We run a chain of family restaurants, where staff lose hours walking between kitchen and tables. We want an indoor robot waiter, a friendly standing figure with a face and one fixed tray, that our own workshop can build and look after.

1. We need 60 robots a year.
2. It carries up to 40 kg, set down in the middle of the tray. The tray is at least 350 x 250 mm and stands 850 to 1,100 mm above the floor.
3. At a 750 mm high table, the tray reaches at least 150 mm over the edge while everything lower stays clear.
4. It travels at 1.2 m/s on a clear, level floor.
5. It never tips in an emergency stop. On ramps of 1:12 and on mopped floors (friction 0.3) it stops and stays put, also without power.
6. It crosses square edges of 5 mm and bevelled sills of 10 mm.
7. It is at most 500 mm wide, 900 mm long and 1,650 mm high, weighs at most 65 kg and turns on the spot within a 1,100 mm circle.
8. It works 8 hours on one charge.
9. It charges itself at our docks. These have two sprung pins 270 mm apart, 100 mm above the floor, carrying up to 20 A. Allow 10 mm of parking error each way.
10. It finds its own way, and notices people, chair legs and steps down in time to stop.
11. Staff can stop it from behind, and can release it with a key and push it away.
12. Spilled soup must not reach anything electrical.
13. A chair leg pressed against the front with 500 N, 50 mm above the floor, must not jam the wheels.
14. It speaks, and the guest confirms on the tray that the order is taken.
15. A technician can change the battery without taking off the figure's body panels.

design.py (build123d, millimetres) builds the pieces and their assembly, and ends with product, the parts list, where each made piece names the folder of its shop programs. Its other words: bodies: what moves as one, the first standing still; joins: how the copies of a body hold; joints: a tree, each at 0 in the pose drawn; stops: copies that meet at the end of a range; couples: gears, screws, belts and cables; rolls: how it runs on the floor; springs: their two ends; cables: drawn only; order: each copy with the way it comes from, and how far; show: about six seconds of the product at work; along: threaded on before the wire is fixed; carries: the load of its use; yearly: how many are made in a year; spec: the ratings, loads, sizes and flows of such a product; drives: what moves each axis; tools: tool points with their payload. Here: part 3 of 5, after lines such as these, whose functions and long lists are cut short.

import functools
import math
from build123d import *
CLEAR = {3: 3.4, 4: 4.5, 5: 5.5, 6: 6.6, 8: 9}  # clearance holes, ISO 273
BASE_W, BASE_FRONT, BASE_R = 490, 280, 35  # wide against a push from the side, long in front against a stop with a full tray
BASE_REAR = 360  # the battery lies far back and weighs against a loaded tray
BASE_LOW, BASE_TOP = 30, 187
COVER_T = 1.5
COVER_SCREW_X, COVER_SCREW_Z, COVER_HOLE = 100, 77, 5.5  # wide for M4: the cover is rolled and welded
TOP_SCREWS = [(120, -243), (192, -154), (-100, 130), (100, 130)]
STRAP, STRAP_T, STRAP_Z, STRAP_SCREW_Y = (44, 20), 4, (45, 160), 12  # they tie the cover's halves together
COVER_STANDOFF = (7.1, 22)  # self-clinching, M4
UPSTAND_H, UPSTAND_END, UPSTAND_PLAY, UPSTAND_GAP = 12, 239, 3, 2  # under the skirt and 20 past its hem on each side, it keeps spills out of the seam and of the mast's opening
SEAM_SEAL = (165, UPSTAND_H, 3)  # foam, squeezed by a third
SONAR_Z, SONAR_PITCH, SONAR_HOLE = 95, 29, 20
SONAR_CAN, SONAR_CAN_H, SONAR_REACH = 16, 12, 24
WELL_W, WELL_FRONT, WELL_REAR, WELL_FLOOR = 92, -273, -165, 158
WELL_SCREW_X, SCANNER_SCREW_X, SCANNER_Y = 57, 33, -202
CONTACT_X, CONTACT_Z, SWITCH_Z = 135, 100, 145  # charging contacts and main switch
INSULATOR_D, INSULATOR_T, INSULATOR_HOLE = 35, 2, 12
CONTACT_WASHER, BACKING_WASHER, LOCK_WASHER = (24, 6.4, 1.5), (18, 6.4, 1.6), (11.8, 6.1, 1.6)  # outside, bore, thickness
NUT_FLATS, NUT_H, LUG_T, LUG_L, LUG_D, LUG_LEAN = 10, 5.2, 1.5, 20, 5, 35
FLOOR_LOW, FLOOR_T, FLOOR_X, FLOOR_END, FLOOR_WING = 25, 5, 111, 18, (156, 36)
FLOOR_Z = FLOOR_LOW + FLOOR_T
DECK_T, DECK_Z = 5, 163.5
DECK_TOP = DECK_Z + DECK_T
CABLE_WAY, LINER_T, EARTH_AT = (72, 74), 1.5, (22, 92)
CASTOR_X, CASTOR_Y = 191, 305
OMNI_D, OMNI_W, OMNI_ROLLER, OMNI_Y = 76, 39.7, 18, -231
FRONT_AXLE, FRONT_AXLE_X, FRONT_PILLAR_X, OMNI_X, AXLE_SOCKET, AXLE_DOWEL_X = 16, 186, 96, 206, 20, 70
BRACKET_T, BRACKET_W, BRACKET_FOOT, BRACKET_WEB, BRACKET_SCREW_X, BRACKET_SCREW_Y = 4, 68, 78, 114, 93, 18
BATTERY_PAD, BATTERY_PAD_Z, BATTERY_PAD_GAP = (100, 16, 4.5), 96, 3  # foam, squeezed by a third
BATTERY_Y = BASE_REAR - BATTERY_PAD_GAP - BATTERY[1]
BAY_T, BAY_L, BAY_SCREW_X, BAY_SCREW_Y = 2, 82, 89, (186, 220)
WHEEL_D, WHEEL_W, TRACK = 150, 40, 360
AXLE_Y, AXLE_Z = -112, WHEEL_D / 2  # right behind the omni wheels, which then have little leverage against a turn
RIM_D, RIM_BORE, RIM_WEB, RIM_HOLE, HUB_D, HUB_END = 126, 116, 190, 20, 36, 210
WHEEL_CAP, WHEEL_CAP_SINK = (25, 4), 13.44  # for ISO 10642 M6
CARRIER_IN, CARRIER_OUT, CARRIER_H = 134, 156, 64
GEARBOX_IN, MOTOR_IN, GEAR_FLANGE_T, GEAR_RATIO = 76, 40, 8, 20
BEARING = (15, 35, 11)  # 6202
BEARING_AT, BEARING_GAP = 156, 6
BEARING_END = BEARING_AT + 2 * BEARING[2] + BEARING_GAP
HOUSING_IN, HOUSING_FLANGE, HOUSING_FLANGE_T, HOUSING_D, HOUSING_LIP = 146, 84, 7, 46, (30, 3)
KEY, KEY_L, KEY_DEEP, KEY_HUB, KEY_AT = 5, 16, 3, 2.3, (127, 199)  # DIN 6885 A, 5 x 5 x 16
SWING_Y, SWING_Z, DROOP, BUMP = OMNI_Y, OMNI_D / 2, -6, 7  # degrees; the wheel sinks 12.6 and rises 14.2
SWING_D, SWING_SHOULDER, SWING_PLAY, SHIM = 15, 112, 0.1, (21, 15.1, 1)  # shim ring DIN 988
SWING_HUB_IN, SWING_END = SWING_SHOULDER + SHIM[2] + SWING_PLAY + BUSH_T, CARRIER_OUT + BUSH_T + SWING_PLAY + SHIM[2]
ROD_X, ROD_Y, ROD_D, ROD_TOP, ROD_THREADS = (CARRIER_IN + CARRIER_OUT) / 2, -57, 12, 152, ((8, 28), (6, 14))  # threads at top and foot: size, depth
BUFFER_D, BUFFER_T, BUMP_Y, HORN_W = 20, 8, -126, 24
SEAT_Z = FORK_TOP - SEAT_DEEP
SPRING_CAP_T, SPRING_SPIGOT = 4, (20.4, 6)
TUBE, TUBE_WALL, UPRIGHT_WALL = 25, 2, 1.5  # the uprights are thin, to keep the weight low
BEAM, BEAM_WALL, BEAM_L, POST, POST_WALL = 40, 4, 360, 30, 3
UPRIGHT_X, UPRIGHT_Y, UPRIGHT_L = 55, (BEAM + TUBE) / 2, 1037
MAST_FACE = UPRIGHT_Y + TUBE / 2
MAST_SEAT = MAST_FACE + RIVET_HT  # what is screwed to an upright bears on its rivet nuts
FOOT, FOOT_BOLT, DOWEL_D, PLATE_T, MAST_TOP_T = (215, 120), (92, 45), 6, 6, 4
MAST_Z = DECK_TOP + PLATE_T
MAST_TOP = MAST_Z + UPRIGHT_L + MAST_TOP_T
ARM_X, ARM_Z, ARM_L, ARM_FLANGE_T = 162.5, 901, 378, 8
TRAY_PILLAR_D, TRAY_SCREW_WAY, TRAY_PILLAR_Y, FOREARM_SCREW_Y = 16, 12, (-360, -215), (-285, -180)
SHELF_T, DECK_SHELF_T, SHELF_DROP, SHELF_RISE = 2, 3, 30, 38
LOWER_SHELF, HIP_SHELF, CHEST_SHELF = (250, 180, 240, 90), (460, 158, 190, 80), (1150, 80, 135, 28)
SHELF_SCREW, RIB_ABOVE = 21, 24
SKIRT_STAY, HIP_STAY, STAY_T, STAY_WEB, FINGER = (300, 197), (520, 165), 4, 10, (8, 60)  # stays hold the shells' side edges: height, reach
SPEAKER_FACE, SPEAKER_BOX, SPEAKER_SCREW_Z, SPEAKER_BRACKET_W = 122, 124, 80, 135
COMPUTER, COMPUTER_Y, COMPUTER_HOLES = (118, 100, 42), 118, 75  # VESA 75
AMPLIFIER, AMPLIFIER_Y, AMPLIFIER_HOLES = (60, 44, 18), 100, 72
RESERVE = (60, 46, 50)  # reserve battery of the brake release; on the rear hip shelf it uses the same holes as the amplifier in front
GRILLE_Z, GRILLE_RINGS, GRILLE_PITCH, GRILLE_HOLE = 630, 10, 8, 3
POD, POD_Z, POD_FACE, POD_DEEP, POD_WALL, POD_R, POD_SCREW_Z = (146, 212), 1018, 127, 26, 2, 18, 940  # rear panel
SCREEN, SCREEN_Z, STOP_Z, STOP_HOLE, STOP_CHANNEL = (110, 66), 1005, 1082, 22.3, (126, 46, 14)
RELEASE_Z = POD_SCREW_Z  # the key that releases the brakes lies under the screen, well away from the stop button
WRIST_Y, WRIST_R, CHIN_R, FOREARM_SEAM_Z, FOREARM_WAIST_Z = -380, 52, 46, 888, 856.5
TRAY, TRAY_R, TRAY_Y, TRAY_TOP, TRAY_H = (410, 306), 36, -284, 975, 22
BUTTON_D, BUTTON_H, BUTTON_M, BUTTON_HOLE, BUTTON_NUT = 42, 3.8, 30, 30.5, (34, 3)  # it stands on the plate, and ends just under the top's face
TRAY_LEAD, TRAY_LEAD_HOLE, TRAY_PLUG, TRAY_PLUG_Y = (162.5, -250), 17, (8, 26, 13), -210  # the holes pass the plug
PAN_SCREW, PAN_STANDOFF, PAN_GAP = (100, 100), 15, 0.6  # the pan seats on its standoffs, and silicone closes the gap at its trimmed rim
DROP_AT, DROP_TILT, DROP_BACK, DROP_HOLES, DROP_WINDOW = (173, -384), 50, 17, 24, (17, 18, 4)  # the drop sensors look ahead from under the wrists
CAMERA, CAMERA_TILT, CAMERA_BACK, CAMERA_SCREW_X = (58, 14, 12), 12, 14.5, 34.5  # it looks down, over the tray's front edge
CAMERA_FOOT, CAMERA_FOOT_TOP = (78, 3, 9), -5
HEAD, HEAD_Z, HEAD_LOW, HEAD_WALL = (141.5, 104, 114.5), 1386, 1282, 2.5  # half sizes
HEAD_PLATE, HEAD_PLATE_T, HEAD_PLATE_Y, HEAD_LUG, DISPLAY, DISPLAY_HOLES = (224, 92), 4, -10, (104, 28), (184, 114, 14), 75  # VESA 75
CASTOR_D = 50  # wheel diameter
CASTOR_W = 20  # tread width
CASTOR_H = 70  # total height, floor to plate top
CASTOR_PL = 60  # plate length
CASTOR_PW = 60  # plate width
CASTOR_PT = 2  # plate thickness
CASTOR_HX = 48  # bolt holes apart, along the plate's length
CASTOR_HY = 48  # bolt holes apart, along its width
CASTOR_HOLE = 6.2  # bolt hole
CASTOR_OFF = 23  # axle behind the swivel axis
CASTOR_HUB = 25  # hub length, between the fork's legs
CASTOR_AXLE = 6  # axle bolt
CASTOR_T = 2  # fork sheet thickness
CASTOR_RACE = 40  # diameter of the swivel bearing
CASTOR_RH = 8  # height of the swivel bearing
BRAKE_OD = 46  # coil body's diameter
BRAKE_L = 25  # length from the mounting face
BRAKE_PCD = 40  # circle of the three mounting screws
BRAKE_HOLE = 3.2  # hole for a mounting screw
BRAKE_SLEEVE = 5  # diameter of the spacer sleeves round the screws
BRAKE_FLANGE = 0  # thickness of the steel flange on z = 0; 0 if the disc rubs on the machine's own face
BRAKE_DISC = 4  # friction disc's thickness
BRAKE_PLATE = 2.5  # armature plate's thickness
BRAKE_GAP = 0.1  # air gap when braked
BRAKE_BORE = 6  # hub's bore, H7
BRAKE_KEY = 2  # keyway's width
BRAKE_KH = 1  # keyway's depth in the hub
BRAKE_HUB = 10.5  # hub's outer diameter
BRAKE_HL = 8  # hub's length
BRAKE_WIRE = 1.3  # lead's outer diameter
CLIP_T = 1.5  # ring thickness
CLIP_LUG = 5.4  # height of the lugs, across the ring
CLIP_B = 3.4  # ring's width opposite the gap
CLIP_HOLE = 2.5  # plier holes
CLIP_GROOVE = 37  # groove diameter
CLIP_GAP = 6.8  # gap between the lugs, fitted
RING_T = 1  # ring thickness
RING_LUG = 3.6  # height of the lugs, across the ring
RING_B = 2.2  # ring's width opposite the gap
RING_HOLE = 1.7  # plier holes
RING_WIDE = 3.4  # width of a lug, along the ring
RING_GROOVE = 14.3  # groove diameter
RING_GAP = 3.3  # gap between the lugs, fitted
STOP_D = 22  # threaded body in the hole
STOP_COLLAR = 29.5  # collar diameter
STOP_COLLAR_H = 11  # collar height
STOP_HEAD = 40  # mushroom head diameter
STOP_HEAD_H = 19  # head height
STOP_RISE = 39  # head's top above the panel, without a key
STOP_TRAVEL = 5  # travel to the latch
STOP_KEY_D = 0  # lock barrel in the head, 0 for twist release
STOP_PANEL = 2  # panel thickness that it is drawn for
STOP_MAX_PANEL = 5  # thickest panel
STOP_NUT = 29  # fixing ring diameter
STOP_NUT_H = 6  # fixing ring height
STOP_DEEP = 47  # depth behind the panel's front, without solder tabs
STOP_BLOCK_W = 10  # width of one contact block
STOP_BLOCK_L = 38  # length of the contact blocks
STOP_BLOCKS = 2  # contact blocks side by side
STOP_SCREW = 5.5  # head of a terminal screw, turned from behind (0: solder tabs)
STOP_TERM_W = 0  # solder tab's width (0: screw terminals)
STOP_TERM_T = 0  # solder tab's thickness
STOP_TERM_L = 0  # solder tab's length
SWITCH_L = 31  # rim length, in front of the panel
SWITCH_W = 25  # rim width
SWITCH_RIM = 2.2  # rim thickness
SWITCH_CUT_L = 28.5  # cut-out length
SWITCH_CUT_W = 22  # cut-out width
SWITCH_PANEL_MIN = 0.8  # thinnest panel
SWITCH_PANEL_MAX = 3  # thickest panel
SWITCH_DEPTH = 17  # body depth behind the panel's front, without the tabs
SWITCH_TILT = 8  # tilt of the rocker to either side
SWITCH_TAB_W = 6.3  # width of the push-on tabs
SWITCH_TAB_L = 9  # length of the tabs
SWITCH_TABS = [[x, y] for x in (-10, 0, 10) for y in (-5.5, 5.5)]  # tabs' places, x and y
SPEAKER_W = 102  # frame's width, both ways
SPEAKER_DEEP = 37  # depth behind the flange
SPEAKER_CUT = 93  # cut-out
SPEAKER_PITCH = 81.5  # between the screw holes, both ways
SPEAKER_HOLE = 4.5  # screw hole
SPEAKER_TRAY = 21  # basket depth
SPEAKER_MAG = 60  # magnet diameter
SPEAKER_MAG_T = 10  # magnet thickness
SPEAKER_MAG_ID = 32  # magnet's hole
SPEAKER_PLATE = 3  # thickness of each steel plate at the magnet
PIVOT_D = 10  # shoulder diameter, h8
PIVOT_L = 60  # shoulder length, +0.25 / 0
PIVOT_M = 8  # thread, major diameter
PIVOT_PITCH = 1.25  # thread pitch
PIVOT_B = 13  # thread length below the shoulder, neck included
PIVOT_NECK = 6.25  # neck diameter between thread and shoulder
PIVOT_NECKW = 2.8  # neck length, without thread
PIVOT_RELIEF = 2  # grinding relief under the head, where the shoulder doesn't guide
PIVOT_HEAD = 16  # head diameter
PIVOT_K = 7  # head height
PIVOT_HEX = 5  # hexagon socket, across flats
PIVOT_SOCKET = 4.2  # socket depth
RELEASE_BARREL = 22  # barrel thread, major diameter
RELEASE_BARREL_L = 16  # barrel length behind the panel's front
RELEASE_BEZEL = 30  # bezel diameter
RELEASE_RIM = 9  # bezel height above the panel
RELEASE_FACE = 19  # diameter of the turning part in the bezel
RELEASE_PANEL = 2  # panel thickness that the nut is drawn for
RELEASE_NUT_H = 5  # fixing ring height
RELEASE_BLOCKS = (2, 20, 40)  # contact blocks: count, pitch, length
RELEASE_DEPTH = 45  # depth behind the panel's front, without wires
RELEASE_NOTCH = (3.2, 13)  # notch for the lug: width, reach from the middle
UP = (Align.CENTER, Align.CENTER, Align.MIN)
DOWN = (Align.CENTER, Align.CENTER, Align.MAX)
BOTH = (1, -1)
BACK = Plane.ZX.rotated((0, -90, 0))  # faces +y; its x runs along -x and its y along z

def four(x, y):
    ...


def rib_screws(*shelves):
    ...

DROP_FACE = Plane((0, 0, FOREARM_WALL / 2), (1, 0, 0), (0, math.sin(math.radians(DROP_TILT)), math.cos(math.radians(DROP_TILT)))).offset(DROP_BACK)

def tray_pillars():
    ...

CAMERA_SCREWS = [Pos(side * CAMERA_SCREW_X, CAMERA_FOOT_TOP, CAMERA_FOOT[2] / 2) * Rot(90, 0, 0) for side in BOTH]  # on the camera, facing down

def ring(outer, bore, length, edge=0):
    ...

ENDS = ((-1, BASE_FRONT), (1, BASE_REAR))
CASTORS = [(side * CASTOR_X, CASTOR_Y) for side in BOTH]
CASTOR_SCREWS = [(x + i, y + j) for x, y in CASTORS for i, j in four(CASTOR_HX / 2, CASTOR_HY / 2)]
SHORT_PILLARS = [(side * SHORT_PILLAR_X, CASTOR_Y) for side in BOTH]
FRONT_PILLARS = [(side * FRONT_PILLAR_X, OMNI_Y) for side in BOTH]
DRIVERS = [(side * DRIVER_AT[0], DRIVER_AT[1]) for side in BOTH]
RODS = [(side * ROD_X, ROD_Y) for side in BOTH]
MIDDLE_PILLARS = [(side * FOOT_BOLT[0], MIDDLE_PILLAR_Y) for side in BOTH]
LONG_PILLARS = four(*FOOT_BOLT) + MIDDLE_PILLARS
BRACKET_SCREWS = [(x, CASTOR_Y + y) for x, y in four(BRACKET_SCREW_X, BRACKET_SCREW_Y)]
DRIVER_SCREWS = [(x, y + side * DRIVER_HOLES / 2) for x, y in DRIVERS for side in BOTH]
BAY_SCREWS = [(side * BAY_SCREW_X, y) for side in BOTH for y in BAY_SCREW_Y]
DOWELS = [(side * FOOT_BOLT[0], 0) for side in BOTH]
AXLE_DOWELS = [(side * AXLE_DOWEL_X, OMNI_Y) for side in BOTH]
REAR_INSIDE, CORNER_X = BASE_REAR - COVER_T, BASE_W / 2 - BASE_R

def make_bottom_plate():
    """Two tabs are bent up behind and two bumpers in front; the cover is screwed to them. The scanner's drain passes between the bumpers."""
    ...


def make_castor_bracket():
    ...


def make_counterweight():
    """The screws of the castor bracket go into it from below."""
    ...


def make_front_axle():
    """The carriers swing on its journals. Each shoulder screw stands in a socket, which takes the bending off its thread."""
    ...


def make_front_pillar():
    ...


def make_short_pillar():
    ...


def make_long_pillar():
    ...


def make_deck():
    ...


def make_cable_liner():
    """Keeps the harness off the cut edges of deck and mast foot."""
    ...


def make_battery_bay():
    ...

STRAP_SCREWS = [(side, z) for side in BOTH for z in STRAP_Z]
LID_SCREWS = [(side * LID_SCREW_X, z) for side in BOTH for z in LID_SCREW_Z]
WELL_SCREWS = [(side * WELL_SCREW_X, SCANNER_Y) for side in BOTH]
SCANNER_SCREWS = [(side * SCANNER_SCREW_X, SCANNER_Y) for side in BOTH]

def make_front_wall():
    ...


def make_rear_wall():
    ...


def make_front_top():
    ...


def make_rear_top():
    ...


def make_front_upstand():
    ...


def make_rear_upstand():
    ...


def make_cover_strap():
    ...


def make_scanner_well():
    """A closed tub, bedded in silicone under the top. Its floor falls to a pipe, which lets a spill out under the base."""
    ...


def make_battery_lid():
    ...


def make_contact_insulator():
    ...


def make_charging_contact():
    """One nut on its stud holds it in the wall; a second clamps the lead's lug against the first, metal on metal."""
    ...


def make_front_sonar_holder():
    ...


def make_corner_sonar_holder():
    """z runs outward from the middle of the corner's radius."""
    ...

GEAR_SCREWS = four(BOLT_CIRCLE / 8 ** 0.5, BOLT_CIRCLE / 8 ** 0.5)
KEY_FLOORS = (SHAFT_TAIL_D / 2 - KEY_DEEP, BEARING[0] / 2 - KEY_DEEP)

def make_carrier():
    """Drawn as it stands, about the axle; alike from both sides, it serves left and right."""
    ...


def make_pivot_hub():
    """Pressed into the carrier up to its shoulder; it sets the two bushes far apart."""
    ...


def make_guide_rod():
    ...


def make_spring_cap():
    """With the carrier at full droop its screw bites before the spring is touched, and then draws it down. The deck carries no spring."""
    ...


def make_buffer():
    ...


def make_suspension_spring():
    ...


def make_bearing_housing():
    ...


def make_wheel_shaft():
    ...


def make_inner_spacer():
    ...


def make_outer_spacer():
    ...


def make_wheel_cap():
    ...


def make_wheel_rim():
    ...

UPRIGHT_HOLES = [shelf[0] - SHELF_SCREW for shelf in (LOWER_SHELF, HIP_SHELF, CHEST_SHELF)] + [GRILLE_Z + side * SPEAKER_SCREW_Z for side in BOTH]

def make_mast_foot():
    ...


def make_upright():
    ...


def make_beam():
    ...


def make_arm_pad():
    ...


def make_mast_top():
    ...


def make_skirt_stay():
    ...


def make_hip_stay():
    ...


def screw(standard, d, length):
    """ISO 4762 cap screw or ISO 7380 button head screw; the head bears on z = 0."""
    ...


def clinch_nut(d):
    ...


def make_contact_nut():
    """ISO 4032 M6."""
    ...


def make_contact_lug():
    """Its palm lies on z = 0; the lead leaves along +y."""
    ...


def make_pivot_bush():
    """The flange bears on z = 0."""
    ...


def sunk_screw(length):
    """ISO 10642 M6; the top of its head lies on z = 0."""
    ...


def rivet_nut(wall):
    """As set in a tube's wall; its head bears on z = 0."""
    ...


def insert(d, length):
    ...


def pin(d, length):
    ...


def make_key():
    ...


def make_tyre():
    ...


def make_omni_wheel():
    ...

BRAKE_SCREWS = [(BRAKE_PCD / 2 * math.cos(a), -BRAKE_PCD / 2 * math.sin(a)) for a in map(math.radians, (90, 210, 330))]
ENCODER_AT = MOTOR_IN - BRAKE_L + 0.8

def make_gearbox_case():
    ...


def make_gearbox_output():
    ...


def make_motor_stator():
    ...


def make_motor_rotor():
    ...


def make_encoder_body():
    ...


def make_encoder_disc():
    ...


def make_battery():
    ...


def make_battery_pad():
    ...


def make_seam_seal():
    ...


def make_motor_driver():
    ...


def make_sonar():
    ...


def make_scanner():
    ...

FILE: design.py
def make_computer():
    with BuildPart() as box:
        with BuildSketch():
            RectangleRounded(*COMPUTER[:2], 8)
        extrude(amount=COMPUTER[2])
        with Locations((0, 0, COMPUTER[2])):
            with GridLocations(9, 0, 11, 1):
                Box(5, COMPUTER[1], 14, mode=Mode.SUBTRACT)  # fins
        with GridLocations(COMPUTER_HOLES, COMPUTER_HOLES, 2, 2):
            Hole(4 / 2, 8)
    return box.part


def make_amplifier():
    with BuildPart() as box:
        Box(*AMPLIFIER, align=UP)
        Box(AMPLIFIER_HOLES + 10, AMPLIFIER[1], 2, align=UP)
        with GridLocations(AMPLIFIER_HOLES, 0, 2, 1):
            Hole(CLEAR[3] / 2)
    return box.part


def make_reserve_battery():
    with BuildPart() as pack:
        Box(*RESERVE, align=UP)
        Box(AMPLIFIER_HOLES + 10, RESERVE[1], 2, align=UP)
        with GridLocations(AMPLIFIER_HOLES, 0, 2, 1):
            Hole(CLEAR[3] / 2)
    return pack.part


def make_face_display():
    with BuildPart() as display:
        Box(*DISPLAY, align=DOWN)
        fillet(display.edges().filter_by(Axis.Z), 4)
        with GridLocations(DISPLAY_HOLES, DISPLAY_HOLES, 2, 2):
            Hole(4 / 2, 10)
    return display.part


def make_touch_screen():
    with BuildPart() as screen:
        Box(SCREEN[0] + 12, SCREEN[1] + 12, 12, align=DOWN)
        fillet(screen.edges().filter_by(Axis.Z), 3)
    return screen.part


def make_camera():
    with BuildPart() as camera:
        with BuildSketch():
            SlotOverall(*CAMERA[:2])
        extrude(amount=CAMERA[2])
        with GridLocations(19, 0, 3, 1):
            Cylinder(3.5, CAMERA[2] + 2, align=UP)  # two lenses and a projector
        with Locations((0, CAMERA_FOOT_TOP, 0)):
            Box(*CAMERA_FOOT, align=(Align.CENTER, Align.MAX, Align.MIN))
        with Locations(*CAMERA_SCREWS):
            Cylinder(CLEAR[3] / 2, CAMERA_FOOT[1], align=UP, mode=Mode.SUBTRACT)
    return camera.part


def make_button_bezel():
    with BuildPart() as bezel:
        Cylinder(BUTTON_D / 2, BUTTON_H, align=UP)
        chamfer(bezel.edges().group_by(Axis.Z)[-1], 0.4)
        Cylinder(BUTTON_M / 2, 13, align=DOWN)
        with Locations((0, 0, 1)):
            Cylinder(BUTTON_D / 2 - 4, BUTTON_H, align=UP, mode=Mode.SUBTRACT)
    return bezel.part


def make_button_lens():
    with BuildPart() as lens:
        with Locations((0, 0, 1)):
            Cylinder(BUTTON_D / 2 - 4, BUTTON_H - 1, align=UP)
        fillet(lens.edges().group_by(Axis.Z)[-1], 0.4)
    return lens.part


def make_button_nut():
    with BuildPart() as nut:
        with BuildSketch():
            RegularPolygon(BUTTON_NUT[0] / 2, 6, major_radius=False)
            Circle(BUTTON_M / 2, mode=Mode.SUBTRACT)
        extrude(amount=-BUTTON_NUT[1])
    return nut.part


def make_tray_plug():
    """Plug and socket, mated; the back of the socket lies on x = 0."""
    with BuildPart() as plug:
        Box(*TRAY_PLUG, align=(Align.MAX, Align.CENTER, Align.MIN))
        with Locations((-TRAY_PLUG[0], 0, TRAY_PLUG[2] / 2)):
            Box(3, 10, 5)  # latch
    return plug.part


def make_castor_plate():
    with BuildPart() as plate:
        with Locations((0, 0, -CASTOR_PT / 2)):
            Box(CASTOR_PL, CASTOR_PW, CASTOR_PT)
        fillet(plate.edges().filter_by(Axis.Z), 2.5 * CASTOR_PT)
        with GridLocations(CASTOR_HX, CASTOR_HY, 2, 2):
            Hole(CASTOR_HOLE / 2)
        with Locations((0, 0, -CASTOR_PT)):  # upper ball race
            Cone(0.36 * CASTOR_RACE, 0.46 * CASTOR_RACE, 0.45 * CASTOR_RH, rotation=(180, 0, 0), align=(Align.CENTER, Align.CENTER, Align.MIN))
        floor = CASTOR_PT + CASTOR_RH + CASTOR_T
        with Locations((0, 0, -floor / 2 - 0.2)):  # king pin, riveted under the fork
            Cylinder(CASTOR_AXLE / 2 + 1, floor + 0.4 - CASTOR_PT)
        with Locations((0, 0, -floor - 0.2)):
            Cone(0.8 * CASTOR_AXLE + 1, 0.6 * CASTOR_AXLE, 0.3 * CASTOR_AXLE, rotation=(180, 0, 0), align=(Align.CENTER, Align.CENTER, Align.MIN))
        Cylinder(0.8 * CASTOR_AXLE, CASTOR_PT, mode=Mode.SUBTRACT)  # the pin's head lies sunk in the plate
    return plate.part


def make_castor_fork():
    top, axle = -CASTOR_PT - CASTOR_RH, CASTOR_D / 2 - CASTOR_H
    with BuildPart() as fork:
        with BuildSketch(Plane.YZ):  # bent sheet: a crown and two legs
            with Locations((0, top - CASTOR_H)):
                RectangleRounded(CASTOR_HUB + 2 * CASTOR_T, 2 * CASTOR_H, 2.5 * CASTOR_T)
                RectangleRounded(CASTOR_HUB, 2 * CASTOR_H - 2 * CASTOR_T, 1.5 * CASTOR_T, mode=Mode.SUBTRACT)
        extrude(amount=2 * CASTOR_D, both=True)
        with BuildSketch(Plane.XZ):  # outline from the side
            with Locations((-CASTOR_OFF, axle)):
                Circle(1.3 * CASTOR_AXLE)
            with Locations((0, top - CASTOR_RH / 2)):
                Rectangle(CASTOR_RACE, CASTOR_RH)
            make_hull()
        extrude(amount=CASTOR_D, both=True, mode=Mode.INTERSECT)
        with Locations((0, 0, top)):  # lower ball race
            Cone(CASTOR_RACE / 2, 0.46 * CASTOR_RACE, 0.5 * CASTOR_RH, align=(Align.CENTER, Align.CENTER, Align.MIN))
        with Locations((0, 0, top)):
            Cylinder(CASTOR_AXLE / 2 + 1.1, 3 * CASTOR_RH, mode=Mode.SUBTRACT)
        with Locations(Location((-CASTOR_OFF, 0, axle), (90, 0, 0))):
            Cylinder(CASTOR_AXLE / 2, CASTOR_HUB + 2 * CASTOR_T + 1.6 * CASTOR_AXLE)
        for side in (-1, 1):  # bolt head and nut
            with BuildSketch(Plane((-CASTOR_OFF, side * (CASTOR_HUB / 2 + CASTOR_T), axle), (1, 0, 0), (0, side, 0))):
                RegularPolygon(0.8 * CASTOR_AXLE, 6, major_radius=False)
            extrude(amount=0.65 * CASTOR_AXLE)
    return fork.part


def make_castor_wheel():
    with BuildPart() as wheel:
        with Locations(Location((-CASTOR_OFF, 0, CASTOR_D / 2 - CASTOR_H), (90, 0, 0))):
            Cylinder(CASTOR_D / 2, CASTOR_W)
        fillet(wheel.edges().filter_by(GeomType.CIRCLE), 0.16 * CASTOR_W)
        for side in (-1, 1):
            with Locations(Location((-CASTOR_OFF, side * CASTOR_W / 2, CASTOR_D / 2 - CASTOR_H), (90, 0, 0))):
                Cylinder(0.38 * CASTOR_D, 0.06 * CASTOR_W, mode=Mode.SUBTRACT)  # the rim lies in from the tread
                Cylinder(0.33 * CASTOR_D, 0.6 * CASTOR_W, mode=Mode.SUBTRACT)
        with Locations(Location((-CASTOR_OFF, 0, CASTOR_D / 2 - CASTOR_H), (90, 0, 0))):
            Cylinder(0.9 * CASTOR_AXLE + 2, CASTOR_HUB - 0.4)
            Cylinder(CASTOR_AXLE / 2 + 0.1, 2 * CASTOR_HUB, mode=Mode.SUBTRACT)
    return wheel.part


def brake_helper(d, low, high):
    """Upright round bars where the three screws pass."""
    with BuildPart() as bars:
        with Locations(*[(BRAKE_PCD / 2 * math.cos(math.radians(a)), BRAKE_PCD / 2 * math.sin(math.radians(a)), (low + high) / 2) for a in (90, 210, 330)]):
            Cylinder(d / 2, high - low)
    return bars.part


def make_brake_body():
    low = BRAKE_FLANGE + BRAKE_DISC + BRAKE_PLATE + BRAKE_GAP
    with BuildPart() as body:
        with Locations((0, 0, (low + BRAKE_L) / 2)):
            Cylinder(BRAKE_OD / 2, BRAKE_L - low)
        chamfer(body.edges().group_by(Axis.Z)[-1], 0.01 * BRAKE_OD)
        with Locations((0, 0, BRAKE_L)):
            Cylinder(BRAKE_PCD * 0.36, 1.6, mode=Mode.SUBTRACT)  # shallow recess on the back
        add(brake_helper(BRAKE_SLEEVE, 0, low + 1))
        if BRAKE_FLANGE:
            with Locations((0, 0, BRAKE_FLANGE / 2)):
                Cylinder(BRAKE_OD / 2, BRAKE_FLANGE)
        with Locations((0, 0, BRAKE_L / 2)):
            Cylinder(BRAKE_HUB / 2 + 0.5, BRAKE_L, mode=Mode.SUBTRACT)
        add(brake_helper(BRAKE_HOLE, 0, BRAKE_L), mode=Mode.SUBTRACT)
        with Locations((0, -BRAKE_OD / 2, low + 0.3 * (BRAKE_L - low))):
            Box(2 * BRAKE_WIRE + 1, 6, BRAKE_WIRE + 1, mode=Mode.SUBTRACT)  # where the leads come out
    return body.part


def make_brake_plate():
    low = BRAKE_FLANGE + BRAKE_DISC
    with BuildPart() as plate:
        with Locations((0, 0, low + BRAKE_PLATE / 2)):
            Cylinder(BRAKE_OD / 2 - 0.5, BRAKE_PLATE)
            Cylinder(BRAKE_HUB / 2 + 0.5, BRAKE_PLATE, mode=Mode.SUBTRACT)
        add(brake_helper(BRAKE_SLEEVE + 0.4, low, low + BRAKE_PLATE), mode=Mode.SUBTRACT)  # it slides on the sleeves
    return plate.part


def make_brake_rotor():
    with BuildPart() as rotor:
        with Locations((0, 0, BRAKE_FLANGE + BRAKE_DISC / 2)):
            Cylinder((BRAKE_PCD - BRAKE_SLEEVE) / 2 - 1, BRAKE_DISC)
        with Locations((0, 0, BRAKE_FLANGE + BRAKE_HL / 2)):
            Cylinder(BRAKE_HUB / 2, BRAKE_HL)
            Cylinder(BRAKE_BORE / 2, BRAKE_HL, mode=Mode.SUBTRACT)
            Box(BRAKE_KEY, BRAKE_BORE / 2 + BRAKE_KH, BRAKE_HL, align=(Align.CENTER, Align.MIN, Align.CENTER), mode=Mode.SUBTRACT)
    return rotor.part


def make_clip_ring():
    outer = CLIP_GROOVE / 2  # it presses on the groove's floor
    reach, across = outer - CLIP_LUG + CLIP_HOLE, CLIP_GAP / 2 + CLIP_HOLE  # a plier hole from the middle of the ring, and of the gap
    turn = math.asin(across / reach)
    with BuildPart() as ring:
        with BuildSketch() as flat:
            Circle(outer + CLIP_B)
            with Locations((0, -0.2 * CLIP_B)):
                Circle(outer - 0.8 * CLIP_B, mode=Mode.SUBTRACT)  # off centre: the ring thins towards its lugs
            with Locations(Location((0, 0, 0), (0, 0, math.degrees(turn)))):
                with Locations((-CLIP_GAP / 4, -outer)):
                    Rectangle(2 * CLIP_HOLE + CLIP_GAP / 2, 2 * CLIP_LUG)
            mirror(about=Plane.YZ)
            Circle(outer, mode=Mode.INTERSECT)
            Rectangle(CLIP_GAP, 2 * outer, align=(Align.CENTER, Align.MAX), mode=Mode.SUBTRACT)
            fillet(flat.vertices(), 0.2 * CLIP_B)
            with Locations(*[(side * across, -reach * math.cos(turn)) for side in (-1, 1)]):
                Circle(CLIP_HOLE / 2, mode=Mode.SUBTRACT)  # for the pliers
        extrude(amount=CLIP_T)
    return ring.part


def make_pivot_circlip():
    inner = RING_GROOVE / 2  # it sits on the groove's floor
    across = RING_GAP / 2 + RING_WIDE / 2  # from the middle to a plier hole
    with BuildPart() as ring:
        with BuildSketch() as flat:
            with Locations((0, 0.2 * RING_B)):
                Circle(inner + 0.8 * RING_B)  # off centre: the ring thins towards its lugs
            with Locations((-across, -0.6 * inner), (across, -0.6 * inner)):
                Rectangle(RING_WIDE, inner + RING_LUG, align=(Align.CENTER, Align.MAX))
            Circle(inner + RING_LUG, mode=Mode.INTERSECT)
            Circle(inner, mode=Mode.SUBTRACT)
            Rectangle(RING_GAP, inner + 2 * RING_LUG, align=(Align.CENTER, Align.MAX), mode=Mode.SUBTRACT)
            fillet(flat.vertices(), 0.15 * RING_B)
            down = math.sqrt((inner + RING_LUG - RING_HOLE) ** 2 - across ** 2)
            with Locations((-across, -down), (across, -down)):
                Circle(RING_HOLE / 2, mode=Mode.SUBTRACT)  # for the pliers
        extrude(amount=RING_T)
    return ring.part


def make_stop_body():
    with BuildPart() as body:
        Cylinder(STOP_COLLAR / 2, STOP_COLLAR_H, align=(Align.CENTER, Align.CENTER, Align.MIN))
        fillet(body.edges().group_by(Axis.Z)[-1], 1.2)
        Cylinder(STOP_D / 2, STOP_MAX_PANEL + STOP_NUT_H + 2, rotation=(180, 0, 0), align=(Align.CENTER, Align.CENTER, Align.MIN))
        with Locations((0, 0, STOP_COLLAR_H)):
            Cylinder(0.41 * STOP_D + 0.15, 2 * STOP_TRAVEL + 2, mode=Mode.SUBTRACT)  # the head's stem slides here
    return body.part


def make_stop_head():
    with BuildPart() as head:
        with Locations((0, 0, STOP_RISE - STOP_HEAD_H / 2)):
            Cylinder(STOP_HEAD / 2, STOP_HEAD_H)
        fillet(head.edges().group_by(Axis.Z)[-1], 0.5 * STOP_HEAD_H)
        fillet(head.edges().group_by(Axis.Z)[0], 1.5)
        with Locations((0, 0, STOP_COLLAR_H - 0.8)):
            Cylinder(0.41 * STOP_D, STOP_RISE - STOP_COLLAR_H - 2, align=(Align.CENTER, Align.CENTER, Align.MIN))
        if STOP_KEY_D:
            with Locations((0, 0, STOP_RISE - 1)):
                Cylinder(STOP_KEY_D / 2, 5, align=(Align.CENTER, Align.CENTER, Align.MIN))
            with Locations((0, 0, STOP_RISE + 4)):
                Box(2, 0.55 * STOP_KEY_D, 6, mode=Mode.SUBTRACT)  # keyway
        else:
            with BuildSketch(Plane.XY.offset(STOP_RISE)):  # arrows that show the way to turn
                for a in (0, 120, 240):
                    SlotArc(CenterArc((0, 0), 0.19 * STOP_HEAD, a, 60), 0.035 * STOP_HEAD)
                    with Locations(Location((0.19 * STOP_HEAD * math.cos(math.radians(a)), 0.19 * STOP_HEAD * math.sin(math.radians(a)), 0), (0, 0, a + 30))):
                        RegularPolygon(0.07 * STOP_HEAD, 3)
            extrude(amount=-0.7, mode=Mode.SUBTRACT)
    return head.part


def make_stop_nut():
    with BuildPart() as nut:
        with Locations((0, 0, -STOP_PANEL - STOP_NUT_H / 2)):
            Cylinder(STOP_NUT / 2, STOP_NUT_H)
            with PolarLocations(STOP_NUT / 2, 12):
                Cylinder(0.05 * STOP_NUT, STOP_NUT_H, mode=Mode.SUBTRACT)
            Cylinder(STOP_D / 2, STOP_NUT_H, mode=Mode.SUBTRACT)
    return nut.part

def make_stop_contacts():
    top = -STOP_MAX_PANEL - STOP_NUT_H - 2
    with BuildPart() as contacts:
        with Locations((0, 0, top - 3)):
            Box(STOP_COLLAR, STOP_COLLAR, 6)  # coupling on the body's end
        fillet(contacts.edges().filter_by(Axis.Z), 2)
        with Locations((0, 0, (top - 6 - STOP_DEEP) / 2)):
            with GridLocations(STOP_BLOCK_W, 0, STOP_BLOCKS, 1):
                Box(STOP_BLOCK_W - 0.3, STOP_BLOCK_L, STOP_DEEP + top - 6)
        if STOP_SCREW:
            with GridLocations(STOP_BLOCK_W, STOP_BLOCK_L, STOP_BLOCKS, 2):
                with Locations((0, 0, 8 - STOP_DEEP)):
                    Box(4.5, 12, 4.5, mode=Mode.SUBTRACT)  # the wire goes in at the block's end
            with GridLocations(STOP_BLOCK_W, STOP_BLOCK_L - 10, STOP_BLOCKS, 2):
                with Locations((0, 0, -STOP_DEEP)):
                    Cylinder(STOP_SCREW / 2 + 0.5, 6, mode=Mode.SUBTRACT)
                with Locations((0, 0, 2.2 - STOP_DEEP)):
                    Cylinder(STOP_SCREW / 2, 2.4)  # terminal screw, sunk
                with Locations((0, 0, 1 - STOP_DEEP)):
                    Box(STOP_SCREW, 1, 1.6, mode=Mode.SUBTRACT)
        else:
            with Locations((0, 0, -STOP_DEEP - STOP_TERM_L / 2)):
                with GridLocations(STOP_BLOCK_W, STOP_BLOCK_L - 1.6 * STOP_TERM_W, STOP_BLOCKS, 2):
                    Box(STOP_TERM_W, STOP_TERM_T, STOP_TERM_L)
    return contacts.part


def make_switch_housing():
    with BuildPart() as housing:
        with Locations((0, 0, SWITCH_RIM / 2)):
            Box(SWITCH_L, SWITCH_W, SWITCH_RIM)
        fillet(housing.edges().filter_by(Axis.Z), 1)
        chamfer(housing.faces().sort_by(Axis.Z)[-1].edges(), 0.5)
        with Locations((0, 0, -SWITCH_DEPTH / 2)):
            Box(SWITCH_CUT_L - 0.3, SWITCH_CUT_W - 0.3, SWITCH_DEPTH)
        with BuildSketch(Plane.XZ):  # snap wedges at both ends; their slopes take every panel thickness
            end = SWITCH_CUT_L / 2 - 0.2
            Polygon((end, -SWITCH_PANEL_MIN), (end + 0.75, -SWITCH_PANEL_MAX - 0.4), (end, -SWITCH_DEPTH * 0.65), align=None)
            mirror(about=Plane.YZ)
        extrude(amount=SWITCH_CUT_W * 0.22, both=True)
        with Locations((0, 0, -2.5 - SWITCH_L / 10)):  # well for the rocker
            Box(SWITCH_CUT_L - 2.3, SWITCH_CUT_W - 1.7, SWITCH_L, align=(Align.CENTER, Align.CENTER, Align.MIN), mode=Mode.SUBTRACT)
        with Locations(Location((0, 0, SWITCH_RIM / 2), (90, 0, 0))):
            Cylinder(0.65, SWITCH_CUT_W - 0.8, mode=Mode.SUBTRACT)  # the rocker's pivots snap in here
        with Locations(*[(x, y, -SWITCH_DEPTH - SWITCH_TAB_L / 2) for x, y in SWITCH_TABS]):
            Box(0.8, SWITCH_TAB_W, SWITCH_TAB_L)
        with Locations(*[Location((x, y, -SWITCH_DEPTH - SWITCH_TAB_L * 0.6), (0, 90, 0)) for x, y in SWITCH_TABS]):
            Cylinder(SWITCH_TAB_W / 7, 2, mode=Mode.SUBTRACT)
    return housing.part


def make_switch_rocker():
    r, slope = SWITCH_CUT_L / 2 - 1.3, math.tan(math.radians(SWITCH_TILT))
    top = SWITCH_RIM / 2 + 0.3  # height of the V's bottom above the pivot
    with BuildPart() as level:
        with BuildSketch(Plane.XZ):
            Circle(r)
            Polygon((0, top), (r, top + r * slope), (r, -2), (-r, -2), (-r, top + r * slope), align=None, mode=Mode.INTERSECT)
        extrude(amount=SWITCH_CUT_W / 2 - 1, both=True)
        with Locations(Location((0, 0, 0), (90, 0, 0))):
            Cylinder(0.6, SWITCH_CUT_W - 0.9)
        with BuildSketch(Plane(Location((0.55 * r, 0, top + 0.55 * r * slope), (0, -SWITCH_TILT, 0)))):
            Rectangle(r * 0.4, 0.6)  # I: on
        extrude(amount=-0.2, mode=Mode.SUBTRACT)
        with BuildSketch(Plane(Location((-0.55 * r, 0, top + 0.55 * r * slope), (0, SWITCH_TILT, 0)))):
            Circle(r * 0.2)  # O: off
            Circle(r * 0.2 - 0.5, mode=Mode.SUBTRACT)
        extrude(amount=-0.2, mode=Mode.SUBTRACT)
    with BuildPart() as rocker:  # drawn off, its O end pressed
        with Locations(Location((0, 0, SWITCH_RIM / 2), (0, -SWITCH_TILT, 0))):
            add(level.part)
    return rocker.part


def make_speaker_frame():
    a, b = SPEAKER_CUT / 2 - 1.5, min(SPEAKER_MAG / 2 + 3, SPEAKER_CUT / 2 - 2)
    with BuildPart() as frame:
        with BuildSketch(Plane.XZ):  # 0.8 mm sheet, pressed to a bowl
            with BuildLine():
                Polyline((0, -SPEAKER_TRAY), (b, -SPEAKER_TRAY), (a + 0.9, 0), (a + 0.9, 0.8), (a, 0.8), (b - 0.9, -SPEAKER_TRAY + 0.8), (0, -SPEAKER_TRAY + 0.8), close=True)
            make_face()
        revolve(axis=Axis.Z)
        with PolarLocations((a + b) / 2, 4):
            with Locations((0, 0, -SPEAKER_TRAY * 0.48)):
                Box(12, SPEAKER_CUT * 0.42, SPEAKER_TRAY * 0.5, mode=Mode.SUBTRACT)  # windows behind the cone
        with BuildSketch():
            with BuildSketch(mode=Mode.PRIVATE) as rounds:
                Circle(SPEAKER_W / 2)
                with GridLocations(SPEAKER_PITCH, SPEAKER_PITCH, 2, 2):
                    Circle(SPEAKER_HOLE)
            make_hull(rounds.sketch.edges())
            Circle(a, mode=Mode.SUBTRACT)
            with GridLocations(SPEAKER_PITCH, SPEAKER_PITCH, 2, 2):
                Circle(SPEAKER_HOLE / 2, mode=Mode.SUBTRACT)
        extrude(amount=0.8)
        with Locations((0, 0, -SPEAKER_TRAY), (0, 0, -SPEAKER_TRAY - SPEAKER_PLATE - SPEAKER_MAG_T)):
            Cylinder(SPEAKER_MAG / 2 - 1, SPEAKER_PLATE, align=(Align.CENTER, Align.CENTER, Align.MAX))
        with Locations((0, 0, -SPEAKER_TRAY)):
            Cylinder(SPEAKER_MAG_ID / 2 - 2, SPEAKER_DEEP - SPEAKER_TRAY, align=(Align.CENTER, Align.CENTER, Align.MAX))  # the pole
    return frame.part


def make_speaker_magnet():
    with BuildPart() as magnet:
        with Locations((0, 0, -SPEAKER_TRAY - SPEAKER_PLATE)):
            Cylinder(SPEAKER_MAG / 2, SPEAKER_MAG_T, align=(Align.CENTER, Align.CENTER, Align.MAX))
            Cylinder(SPEAKER_MAG_ID / 2, SPEAKER_MAG_T, align=(Align.CENTER, Align.CENTER, Align.MAX), mode=Mode.SUBTRACT)
        chamfer(magnet.edges().filter_by(GeomType.CIRCLE), 0.5)
    return magnet.part


def make_speaker_cone():
    a, c, low, roll = SPEAKER_CUT / 2 - 1.5, SPEAKER_MAG_ID / 2 - 1.4, -SPEAKER_TRAY + 2.5, 0.08 * SPEAKER_W
    with BuildPart() as cone:
        with BuildSketch(Plane.XZ):  # edge, half-round roll, cone and dust cap: one curve drawn twice, 0.4 mm apart
            with BuildLine():
                for z in (0.8, 1.2):
                    Line((a + 1.5, z), (a - 0.5, z))
                    ThreePointArc((a - 0.5, z), (a - 0.5 - roll / 2, z + 0.35 * roll), (a - 0.5 - roll, z))
                    Line((a - 0.5 - roll, z), (c, low + z))
                    ThreePointArc((c, low + z), (c / 2, low + z + 0.26 * c), (0, low + z + 0.35 * c))
                Line((a + 1.5, 0.8), (a + 1.5, 1.2))
                Line((0, low + 0.35 * c + 0.8), (0, low + 0.35 * c + 1.2))
            make_face()
        revolve(axis=Axis.Z)
        with BuildSketch(Plane.XY.offset(0.8)):  # the card ring that holds the edge down
            Circle(SPEAKER_W / 2 - 0.5)
            Circle(a + 0.5, mode=Mode.SUBTRACT)
            with GridLocations(SPEAKER_PITCH, SPEAKER_PITCH, 2, 2):
                Circle(SPEAKER_HOLE, mode=Mode.SUBTRACT)
        extrude(amount=1.2)
    return cone.part


def make_speaker_terminals():
    inner = SPEAKER_MAG / 2 - 0.9
    long = min(SPEAKER_CUT / 2 - 0.8, SPEAKER_MAG / 2 + 8) - inner  # so that the tags pass the cut-out
    with BuildPart() as terminals:
        with Locations((0, -inner, -SPEAKER_TRAY)):
            Box(10, 2.8, 1, align=(Align.CENTER, Align.MAX, Align.MAX))  # fibre board under the bowl's floor
        with Locations((-3, -inner, -SPEAKER_TRAY - 1), (3, -inner, -SPEAKER_TRAY - 1)):
            Box(2.4, long, 0.5, align=(Align.CENTER, Align.MAX, Align.MAX))
    return terminals.part


def make_pivot_screw():
    down = (Align.CENTER, Align.CENTER, Align.MAX)
    with BuildPart() as screw:
        with Locations((0, 0, PIVOT_L + PIVOT_K)):
            Cylinder(PIVOT_HEAD / 2, PIVOT_K, align=down)
        chamfer(screw.edges().group_by(Axis.Z)[-1], 0.04 * PIVOT_HEAD)
        with BuildSketch(Plane.XY.offset(PIVOT_L + PIVOT_K)):
            RegularPolygon(PIVOT_HEX / 2, 6, major_radius=False)
        extrude(amount=-PIVOT_SOCKET, mode=Mode.SUBTRACT)
        with Locations((0, 0, PIVOT_L)):
            Cylinder(0.47 * PIVOT_D, PIVOT_RELIEF, align=down)
        with Locations((0, 0, PIVOT_L - PIVOT_RELIEF)):
            Cylinder(PIVOT_D / 2, PIVOT_L - PIVOT_RELIEF, align=down)  # the ground shoulder
        chamfer(screw.edges().group_by(Axis.Z)[0], 0.03 * PIVOT_D)
        Cylinder(PIVOT_NECK / 2, PIVOT_NECKW, align=down)
        with Locations((0, 0, -PIVOT_NECKW)):
            Cylinder(PIVOT_M / 2, PIVOT_B - PIVOT_NECKW, align=down)  # the thread, at its major diameter
        chamfer(screw.edges().group_by(Axis.Z)[0], 0.6 * PIVOT_PITCH)
    return screw.part


def make_release_body():
    with BuildPart() as body:
        Cylinder(RELEASE_BEZEL / 2, RELEASE_RIM, align=UP)
        chamfer(body.edges().group_by(Axis.Z)[-1], 1.5)
        Cylinder(RELEASE_BARREL / 2, RELEASE_BARREL_L, align=DOWN)
        Box(RELEASE_NOTCH[0] - 0.2, RELEASE_NOTCH[1] - 0.3, 0.8 * RELEASE_PANEL, align=(Align.CENTER, Align.MIN, Align.MAX))  # lug that sits in the hole's notch
        with Locations((0, 0, 2)):
            Cylinder(RELEASE_FACE / 2 + 0.15, RELEASE_RIM, align=UP, mode=Mode.SUBTRACT)  # pocket for the lock
        with Locations((0, 0, -2)):
            Cylinder(8, RELEASE_BARREL_L, align=DOWN, mode=Mode.SUBTRACT)
    return body.part


def make_release_lock():
    """As it stands in service, with its key drawn."""
    with BuildPart() as lock:
        with Locations((0, 0, 2)):
            Cylinder(RELEASE_FACE / 2, RELEASE_RIM - 0.5, align=UP)
        chamfer(lock.edges().group_by(Axis.Z)[-1], 0.6)
        with Locations((0, 0, 4)):
            Box(2, 8, RELEASE_RIM, align=UP, mode=Mode.SUBTRACT)  # keyway
    return lock.part


def make_release_nut():
    with BuildPart() as nut:
        with Locations((0, 0, -RELEASE_PANEL - RELEASE_NUT_H / 2)):
            Cylinder(14.3, RELEASE_NUT_H)
            Cylinder(RELEASE_BARREL / 2, RELEASE_NUT_H, mode=Mode.SUBTRACT)
            with PolarLocations(14.6, 12):
                Cylinder(1.2, RELEASE_NUT_H, mode=Mode.SUBTRACT)  # grips for the ring spanner
    return nut.part


def make_release_contacts():
    count, pitch, length = RELEASE_BLOCKS
    with BuildPart() as block:
        with Locations((0, 0, -RELEASE_BARREL_L)):
            Box(30, 34, 8)  # carrier, clamped on the barrel
            Cylinder(RELEASE_BARREL / 2 + 0.05, 4, align=UP, mode=Mode.SUBTRACT)
        with Locations((0, 0, -RELEASE_DEPTH)):
            with GridLocations(pitch, 0, count, 1):
                Box(9.8, length, RELEASE_DEPTH - RELEASE_BARREL_L - 4, align=UP)
            with GridLocations(pitch, length - 10, count, 2):
                Cylinder(3.3, 8, mode=Mode.SUBTRACT)
                with Locations((0, 0, 3)):
                    Cylinder(2.9, 2)  # terminal screws
                with Locations((0, 0, 2)):
                    Box(5, 0.8, 1.2, mode=Mode.SUBTRACT)
        with Locations((0, 0, 8 - RELEASE_DEPTH)):
            with GridLocations(pitch, length, count, 2):
                Box(5, 8, 4, mode=Mode.SUBTRACT)  # wire entries
    return block.part


# Places
X, Y, Z = Vector(1, 0, 0), Vector(0, 1, 0), Vector(0, 0, 1)
TURNED = Rot(0, 0, 180)
SIDES = [Location(), TURNED]  # left then right; for shelves and shells, rear then front
AXLES = [Pos(0, AXLE_Y, AXLE_Z) * Rot(0, 90 * side, 0) for side in BOTH]  # both motors turn their sockets to the rear
DROPS = [Pos(side * DROP_AT[0], DROP_AT[1], ARM_Z - WRIST_R) for side in BOTH]
DROP_SCREWS = [place * DROP_FACE.location * Pos(side * DROP_HOLES / 2, 0) for place in DROPS for side in BOTH]
CORNER_SONARS = [Plane((x * CORNER_X, y * (dict(ENDS)[y] - BASE_R), SONAR_Z), (-y, x, 0), (x, y, 0)).location for x, y in four(1, 1)]
FRONT_SONAR = Plane.XZ.location * Pos(0, SONAR_Z, BASE_FRONT - COVER_T - SONAR_CAN_H - 0.1)
CASTOR_PLACES = [Pos(x, y, CASTOR_H) * Rot(0, 0, -90) for x, y in CASTORS]
BRAKE_PLACES = [axle * Pos(0, 0, MOTOR_IN) * Rot(180, 0, 0) for axle in AXLES]
SPEAKER_PLACE = Plane.XZ.location * Pos(0, GRILLE_Z, SPEAKER_FACE)
SWITCH_PLACE = BACK.location * Pos(-CONTACT_X, SWITCH_Z, BASE_REAR)
STOP_PLACE = BACK.location * Pos(0, STOP_Z, POD_FACE)
RELEASE_PLACE = BACK.location * Pos(0, RELEASE_Z, POD_FACE)
HEAD_PLACE = Pos(0, 0, HEAD_Z)
FRONT_SHELVES = [(LOWER_SHELF, DECK_SHELF_T), (HIP_SHELF, SHELF_T), (CHEST_SHELF, SHELF_T)]
TRAY_PILLARS = [(x, y + TRAY_Y) for x, y in tray_pillars()]
FOREARM_SCREWS = [(side * ARM_X, y) for side in BOTH for y in FOREARM_SCREW_Y]
DISPLAY_SCREWS = [(x, HEAD_Z + z) for x, z in four(DISPLAY_HOLES / 2, DISPLAY_HOLES / 2)]
HEAD_LUGS = [(x, HEAD_Z + z) for x, z in four(*HEAD_LUG)]
PAN_SCREWS = [(x, TRAY_Y + y) for x, y in four(*PAN_SCREW)]
SPEAKER_SCREWS = [(x, GRILLE_Z + z) for x, z in four(SPEAKER_PITCH / 2, SPEAKER_PITCH / 2)]
CONTACTS = [(side * CONTACT_X, CONTACT_Z) for side in BOTH]
CONTACT_NUT_Y = REAR_INSIDE - CONTACT_WASHER[2] - BACKING_WASHER[2]
LUG_Y = CONTACT_NUT_Y - NUT_H
LUGS = [Pos(x, LUG_Y, z) * Rot(90, 0, 0) * Rot(0, 0, side * LUG_LEAN) for side, (x, z) in zip(BOTH, CONTACTS)]
COVER_SCREWS = [(side * COVER_SCREW_X, COVER_SCREW_Z) for side in BOTH]


def each(piece, places):
    return [place * piece for place in places]


def level(places, z, way=1):
    """Places (x, y) at the height z, facing up, or down with way = -1."""
    return [Pos(x, y, z) * Rot(0 if way > 0 else 180, 0, 0) for x, y in places]


def upright(places, y, way=1):
    """Places (x, z) at the depth y, facing the rear, or the front with way = -1."""
    return [Pos(x, y, z) * Rot(-90 * way, 0, 0) for x, z in places]


def axial(*stations, places=((0, 0),), way=1):
    return [axle * place for axle in AXLES for z in stations for place in level(places, z, way)]


def sideways(x, y, z):
    """A place on the left and one on the right, both facing outward."""
    return [Pos(side * x, y, z) * Rot(0, 90 * side, 0) for side in BOTH]


def wrists(x):
    return sideways(x, WRIST_Y, ARM_Z)


def rivet_heights(way):
    """Only the front uprights carry the speaker."""
    return UPRIGHT_HOLES if way < 0 else UPRIGHT_HOLES[:3]


def shelf_screws(way):
    return [place for (top, *_), t in FRONT_SHELVES for place in upright([(side * UPRIGHT_X, top - SHELF_SCREW) for side in BOTH], way * (MAST_SEAT + t), way)]


def rib_places(way, past=0, inside=False, facing=1):
    return [place for size, t in FRONT_SHELVES for place in upright(rib_screws(size), way * (size[1] + past - t * inside), facing)]


if __name__ == "__main__":
    assembly = Compound(children=[
        Pos(0, 0, FLOOR_LOW) * make_bottom_plate(),  # Bottom plate-1
        *each(make_castor_bracket(), [Pos(0, y) * SIDES[x < 0] for x, y in CASTORS]),  # Castor bracket
        *each(make_castor_plate(), CASTOR_PLACES),  # Castor plate
        *each(make_castor_fork(), CASTOR_PLACES),  # Castor fork
        *each(make_castor_wheel(), CASTOR_PLACES),  # Castor wheel
        *each(clinch_nut(6), level(CASTOR_SCREWS, CASTOR_H + BRACKET_T)),  # Castor nut
        *each(screw(7380, 6, 10), level(CASTOR_SCREWS, CASTOR_H - CASTOR_PT, -1)),  # Castor screw
        *each(make_short_pillar(), level(SHORT_PILLARS, CASTOR_H + BRACKET_T)),  # Short pillar
        *each(screw(7380, 6, 16), level(SHORT_PILLARS, CASTOR_H, -1)),  # Short pillar screw
        *each(make_counterweight(), level([(side * BRACKET_SCREW_X, CASTOR_Y) for side in BOTH], FLOOR_Z + BRACKET_T)),  # Counterweight
        *each(screw(7380, 6, 25), level(BRACKET_SCREWS, FLOOR_LOW, -1)),  # Bracket screw
        Pos(0, OMNI_Y, OMNI_D / 2) * make_front_axle(),  # Front axle-1
        *each(make_front_pillar(), level(FRONT_PILLARS, FLOOR_Z + FRONT_AXLE)),  # Front pillar
        *each(screw(7380, 6, 35), level(FRONT_PILLARS, FLOOR_LOW, -1)),  # Front pillar screw
        *each(make_omni_wheel(), sideways(OMNI_X, OMNI_Y, OMNI_D / 2)),  # Omni wheel
        *each(make_pivot_screw(), sideways(FRONT_AXLE_X - AXLE_SOCKET, OMNI_Y, OMNI_D / 2)),  # Shoulder screw
        *each(make_long_pillar(), level(LONG_PILLARS, FLOOR_Z)),  # Long pillar
        *each(screw(7380, 8, 20), level(LONG_PILLARS, FLOOR_LOW, -1) + level(MIDDLE_PILLARS, DECK_TOP)),  # Long pillar screw
        *each(make_motor_driver(), level(DRIVERS, FLOOR_Z)),  # Motor driver
        *each(screw(4762, 4, 8), level(DRIVER_SCREWS, FLOOR_Z + 3)),  # Driver screw
        Pos(0, 0, FLOOR_Z) * make_battery_bay(),  # Battery bay-1
        *each(screw(7380, 5, 8), level(BAY_SCREWS, FLOOR_Z + BAY_T)),  # Bay screw
        Pos(0, BATTERY_Y, FLOOR_Z) * make_battery(),  # Battery-1

        *each(make_carrier(), [Pos(side * ROD_X, AXLE_Y, AXLE_Z) for side in BOTH]),  # Carrier
        *each(make_pivot_hub(), sideways(CARRIER_IN, SWING_Y, SWING_Z)),  # Pivot hub
        *each(make_pivot_bush(), sideways(CARRIER_OUT, SWING_Y, SWING_Z) + [place * Rot(180, 0, 0) for place in sideways(SWING_HUB_IN, SWING_Y, SWING_Z)]),  # Pivot bush
        *each(ring(*SHIM), sideways(SWING_SHOULDER, SWING_Y, SWING_Z) + sideways(SWING_END - SHIM[2], SWING_Y, SWING_Z)),  # Pivot shim
        *each(make_pivot_circlip(), sideways(SWING_END, SWING_Y, SWING_Z)),  # Pivot circlip
        *each(make_guide_rod(), level(RODS, FLOOR_Z)),  # Guide rod
        *each(make_buffer(), level([(x, BUMP_Y) for x, _ in RODS], DECK_Z - BUFFER_T) + level(RODS, FLOOR_Z)),  # Buffer
        *each(make_suspension_spring(), level(RODS, SEAT_Z)),  # Suspension spring
        *each(make_spring_cap(), level(RODS, ROD_TOP)),  # Spring cap
        *each(screw(7380, 6, 16), level(RODS, FLOOR_LOW, -1)),  # Rod screw
        *each(screw(7380, 8, 30), level(RODS, ROD_TOP + SPRING_CAP_T)),  # Spring cap screw
        *each(make_bearing_housing(), AXLES),  # Bearing housing
        *each(screw(4762, 5, 16), axial(CARRIER_OUT + HOUSING_FLANGE_T, places=GEAR_SCREWS)),  # Housing screw
        *each(ring(BEARING[1], 21.6, BEARING[2], 0.3), axial(BEARING_AT, BEARING_END - BEARING[2])),  # Bearing outer ring
        *each(ring(21.4, BEARING[0], BEARING[2]), axial(BEARING_AT, BEARING_END - BEARING[2])),  # Bearing inner ring
        *each(make_outer_spacer(), axial(BEARING_AT + BEARING[2])),  # Outer spacer
        *each(make_inner_spacer(), axial(BEARING_AT + BEARING[2], BEARING_END)),  # Inner spacer
        *each(make_clip_ring(), axial(BEARING_AT - CLIP_T)),  # Circlip
        *each(make_wheel_shaft(), AXLES),  # Wheel shaft
        *each(make_key(), [axle * Pos(floor, 0, z) * Rot(0, 90, 0) for axle in AXLES for z, floor in zip(KEY_AT, KEY_FLOORS)]),  # Key
        *each(make_wheel_rim(), AXLES),  # Wheel rim
        *each(make_tyre(), axial(TRACK / 2)),  # Tyre
        *each(make_wheel_cap(), axial(HUB_END)),  # Wheel cap
        *each(sunk_screw(16), axial(HUB_END + WHEEL_CAP[1])),  # Wheel screw
        *each(make_gearbox_case(), AXLES),  # Gearbox case
        *each(make_gearbox_output(), AXLES),  # Gearbox output
        *each(make_motor_stator(), AXLES),  # Motor stator
        *each(make_motor_rotor(), AXLES),  # Motor rotor
        *each(screw(4762, 5, 16), axial(CARRIER_IN - GEAR_FLANGE_T, places=GEAR_SCREWS, way=-1)),  # Gearbox screw
        *each(make_brake_body(), BRAKE_PLACES),  # Brake body
        *each(make_brake_plate(), BRAKE_PLACES),  # Brake plate
        *each(make_brake_rotor(), BRAKE_PLACES),  # Brake rotor
        *each(screw(4762, 3, 30), axial(MOTOR_IN - BRAKE_L, places=BRAKE_SCREWS, way=-1)),  # Brake screw
        *each(make_encoder_body(), axial(ENCODER_AT)),  # Encoder body
        *each(make_encoder_disc(), axial(ENCODER_AT)),  # Encoder disc

        Pos(0, 0, DECK_Z) * make_deck(),  # Deck-1
        *each(screw(7380, 6, 16), level(SHORT_PILLARS + FRONT_PILLARS, DECK_TOP)),  # Deck screw
        *each(pin(DOWEL_D, 10), level(DOWELS, DECK_Z) + level(AXLE_DOWELS, FLOOR_LOW)),  # Dowel
        *each(screw(7380, 4, 6), level([EARTH_AT], DECK_Z, -1)),  # Earth screw
        *each(ring(COVER_STANDOFF[0], 4, COVER_STANDOFF[1]), level(TOP_SCREWS, DECK_Z)),  # Cover standoff
        Pos(0, 0, BASE_TOP - COVER_T) * make_front_top(),  # Front top-1
        Pos(0, 0, BASE_TOP - COVER_T) * make_rear_top(),  # Rear top-1
        Pos(0, 0, BASE_TOP) * TURNED * make_front_upstand(),  # Front upstand-1
        Pos(0, 0, BASE_TOP) * make_rear_upstand(),  # Rear upstand-1
        *each(make_seam_seal(), upright([(side * (UPSTAND_END - SEAM_SEAL[0] / 2), BASE_TOP + UPSTAND_H / 2) for side in BOTH], UPSTAND_GAP / 2)),  # Seam seal
        *each(make_cover_strap(), [Plane((side * (BASE_W / 2 - COVER_T), 0, z), -Y, -side * X).location for side, z in STRAP_SCREWS]),  # Cover strap
        *each(screw(7380, 4, 6), [Plane((side * BASE_W / 2, -STRAP_SCREW_Y, z), Y, side * X).location for side, z in STRAP_SCREWS]),  # Strap screw
        TURNED * make_front_wall(),  # Front wall-1
        make_rear_wall(),  # Rear wall-1
        *each(screw(7380, 4, 8), level(TOP_SCREWS, BASE_TOP)),  # Top screw
        *each(screw(7380, 4, 8), upright(COVER_SCREWS, -BASE_FRONT, -1) + upright(COVER_SCREWS, BASE_REAR)),  # Cover screw
        FRONT_SONAR * make_front_sonar_holder(),  # Front sonar holder-1
        *each(make_corner_sonar_holder(), CORNER_SONARS),  # Corner sonar holder
        *each(make_sonar(), [place * Pos(0, 0, SONAR_REACH - SONAR_CAN_H) for place in CORNER_SONARS] + [FRONT_SONAR]),  # Ultrasonic module
        make_scanner_well(),  # Scanner well-1
        *each(insert(3, 6), level(WELL_SCREWS, BASE_TOP - COVER_T) + level(SCANNER_SCREWS, WELL_FLOOR)),  # Well insert
        *each(screw(7380, 3, 6), level(WELL_SCREWS, BASE_TOP)),  # Well screw
        Pos(0, SCANNER_Y, WELL_FLOOR) * make_scanner(),  # Laser scanner-1
        *each(screw(7380, 3, 8), level(SCANNER_SCREWS, WELL_FLOOR + 4)),  # Scanner screw
        *each(make_contact_insulator(), upright(CONTACTS, BASE_REAR)),  # Contact insulator
        *each(make_charging_contact(), upright(CONTACTS, BASE_REAR + INSULATOR_T)),  # Charging contact
        *each(ring(*CONTACT_WASHER), upright(CONTACTS, REAR_INSIDE, -1)),  # Contact washer
        *each(ring(*BACKING_WASHER), upright(CONTACTS, CONTACT_NUT_Y)),  # Backing washer
        *each(make_contact_nut(), upright(CONTACTS, CONTACT_NUT_Y, -1) + upright(CONTACTS, LUG_Y - LUG_T - LOCK_WASHER[2], -1)),  # Contact nut
        *each(make_contact_lug(), LUGS),  # Contact lug
        *each(ring(*LOCK_WASHER), upright(CONTACTS, LUG_Y - LUG_T, -1)),  # Lock washer
        SWITCH_PLACE * make_switch_housing(),  # Main switch-1
        SWITCH_PLACE * make_switch_rocker(),  # Main switch rocker-1
        BACK.offset(BASE_REAR).location * make_battery_lid(),  # Battery lid-1
        BACK.location * Pos(0, BATTERY_PAD_Z, BASE_REAR) * make_battery_pad(),  # Battery pad-1
        *each(clinch_nut(4), upright(LID_SCREWS, REAR_INSIDE, -1)),  # Lid nut
        *each(screw(7380, 4, 6), upright(LID_SCREWS, BASE_REAR + COVER_T)),  # Lid screw

        Pos(0, 0, DECK_TOP) * make_mast_foot(),  # Mast foot-1
        *each(screw(4762, 8, 25), level(four(*FOOT_BOLT), MAST_Z)),  # Mast screw
        *each(make_upright(), [Pos(x, y, MAST_Z) * SIDES[y < 0] for x, y in four(UPRIGHT_X, UPRIGHT_Y)]),  # Upright
        *each(rivet_nut(UPRIGHT_WALL), [place for x, y in four(UPRIGHT_X, 1) for place in upright([(x, z) for z in rivet_heights(y)], y * MAST_FACE, y)]),  # Upright nut
        *each(make_skirt_stay(), [Pos(0, 0, SKIRT_STAY[0] - STAY_T / 2) * side for side in SIDES]),  # Skirt stay
        *each(make_hip_stay(), [Pos(0, 0, HIP_STAY[0] - STAY_T / 2) * side for side in SIDES]),  # Hip stay
        Pos(0, 0, MAST_Z) * make_cable_liner(),  # Cable liner-1
        Pos(-BEAM_L / 2, 0, ARM_Z) * Rot(0, 90, 0) * make_beam(),  # Beam-1
        *each(make_arm_pad(), upright([(side * ARM_X, ARM_Z) for side in BOTH], -BEAM / 2, -1)),  # Arm pad
        Pos(0, 0, MAST_TOP - MAST_TOP_T) * make_mast_top(),  # Mast top-1
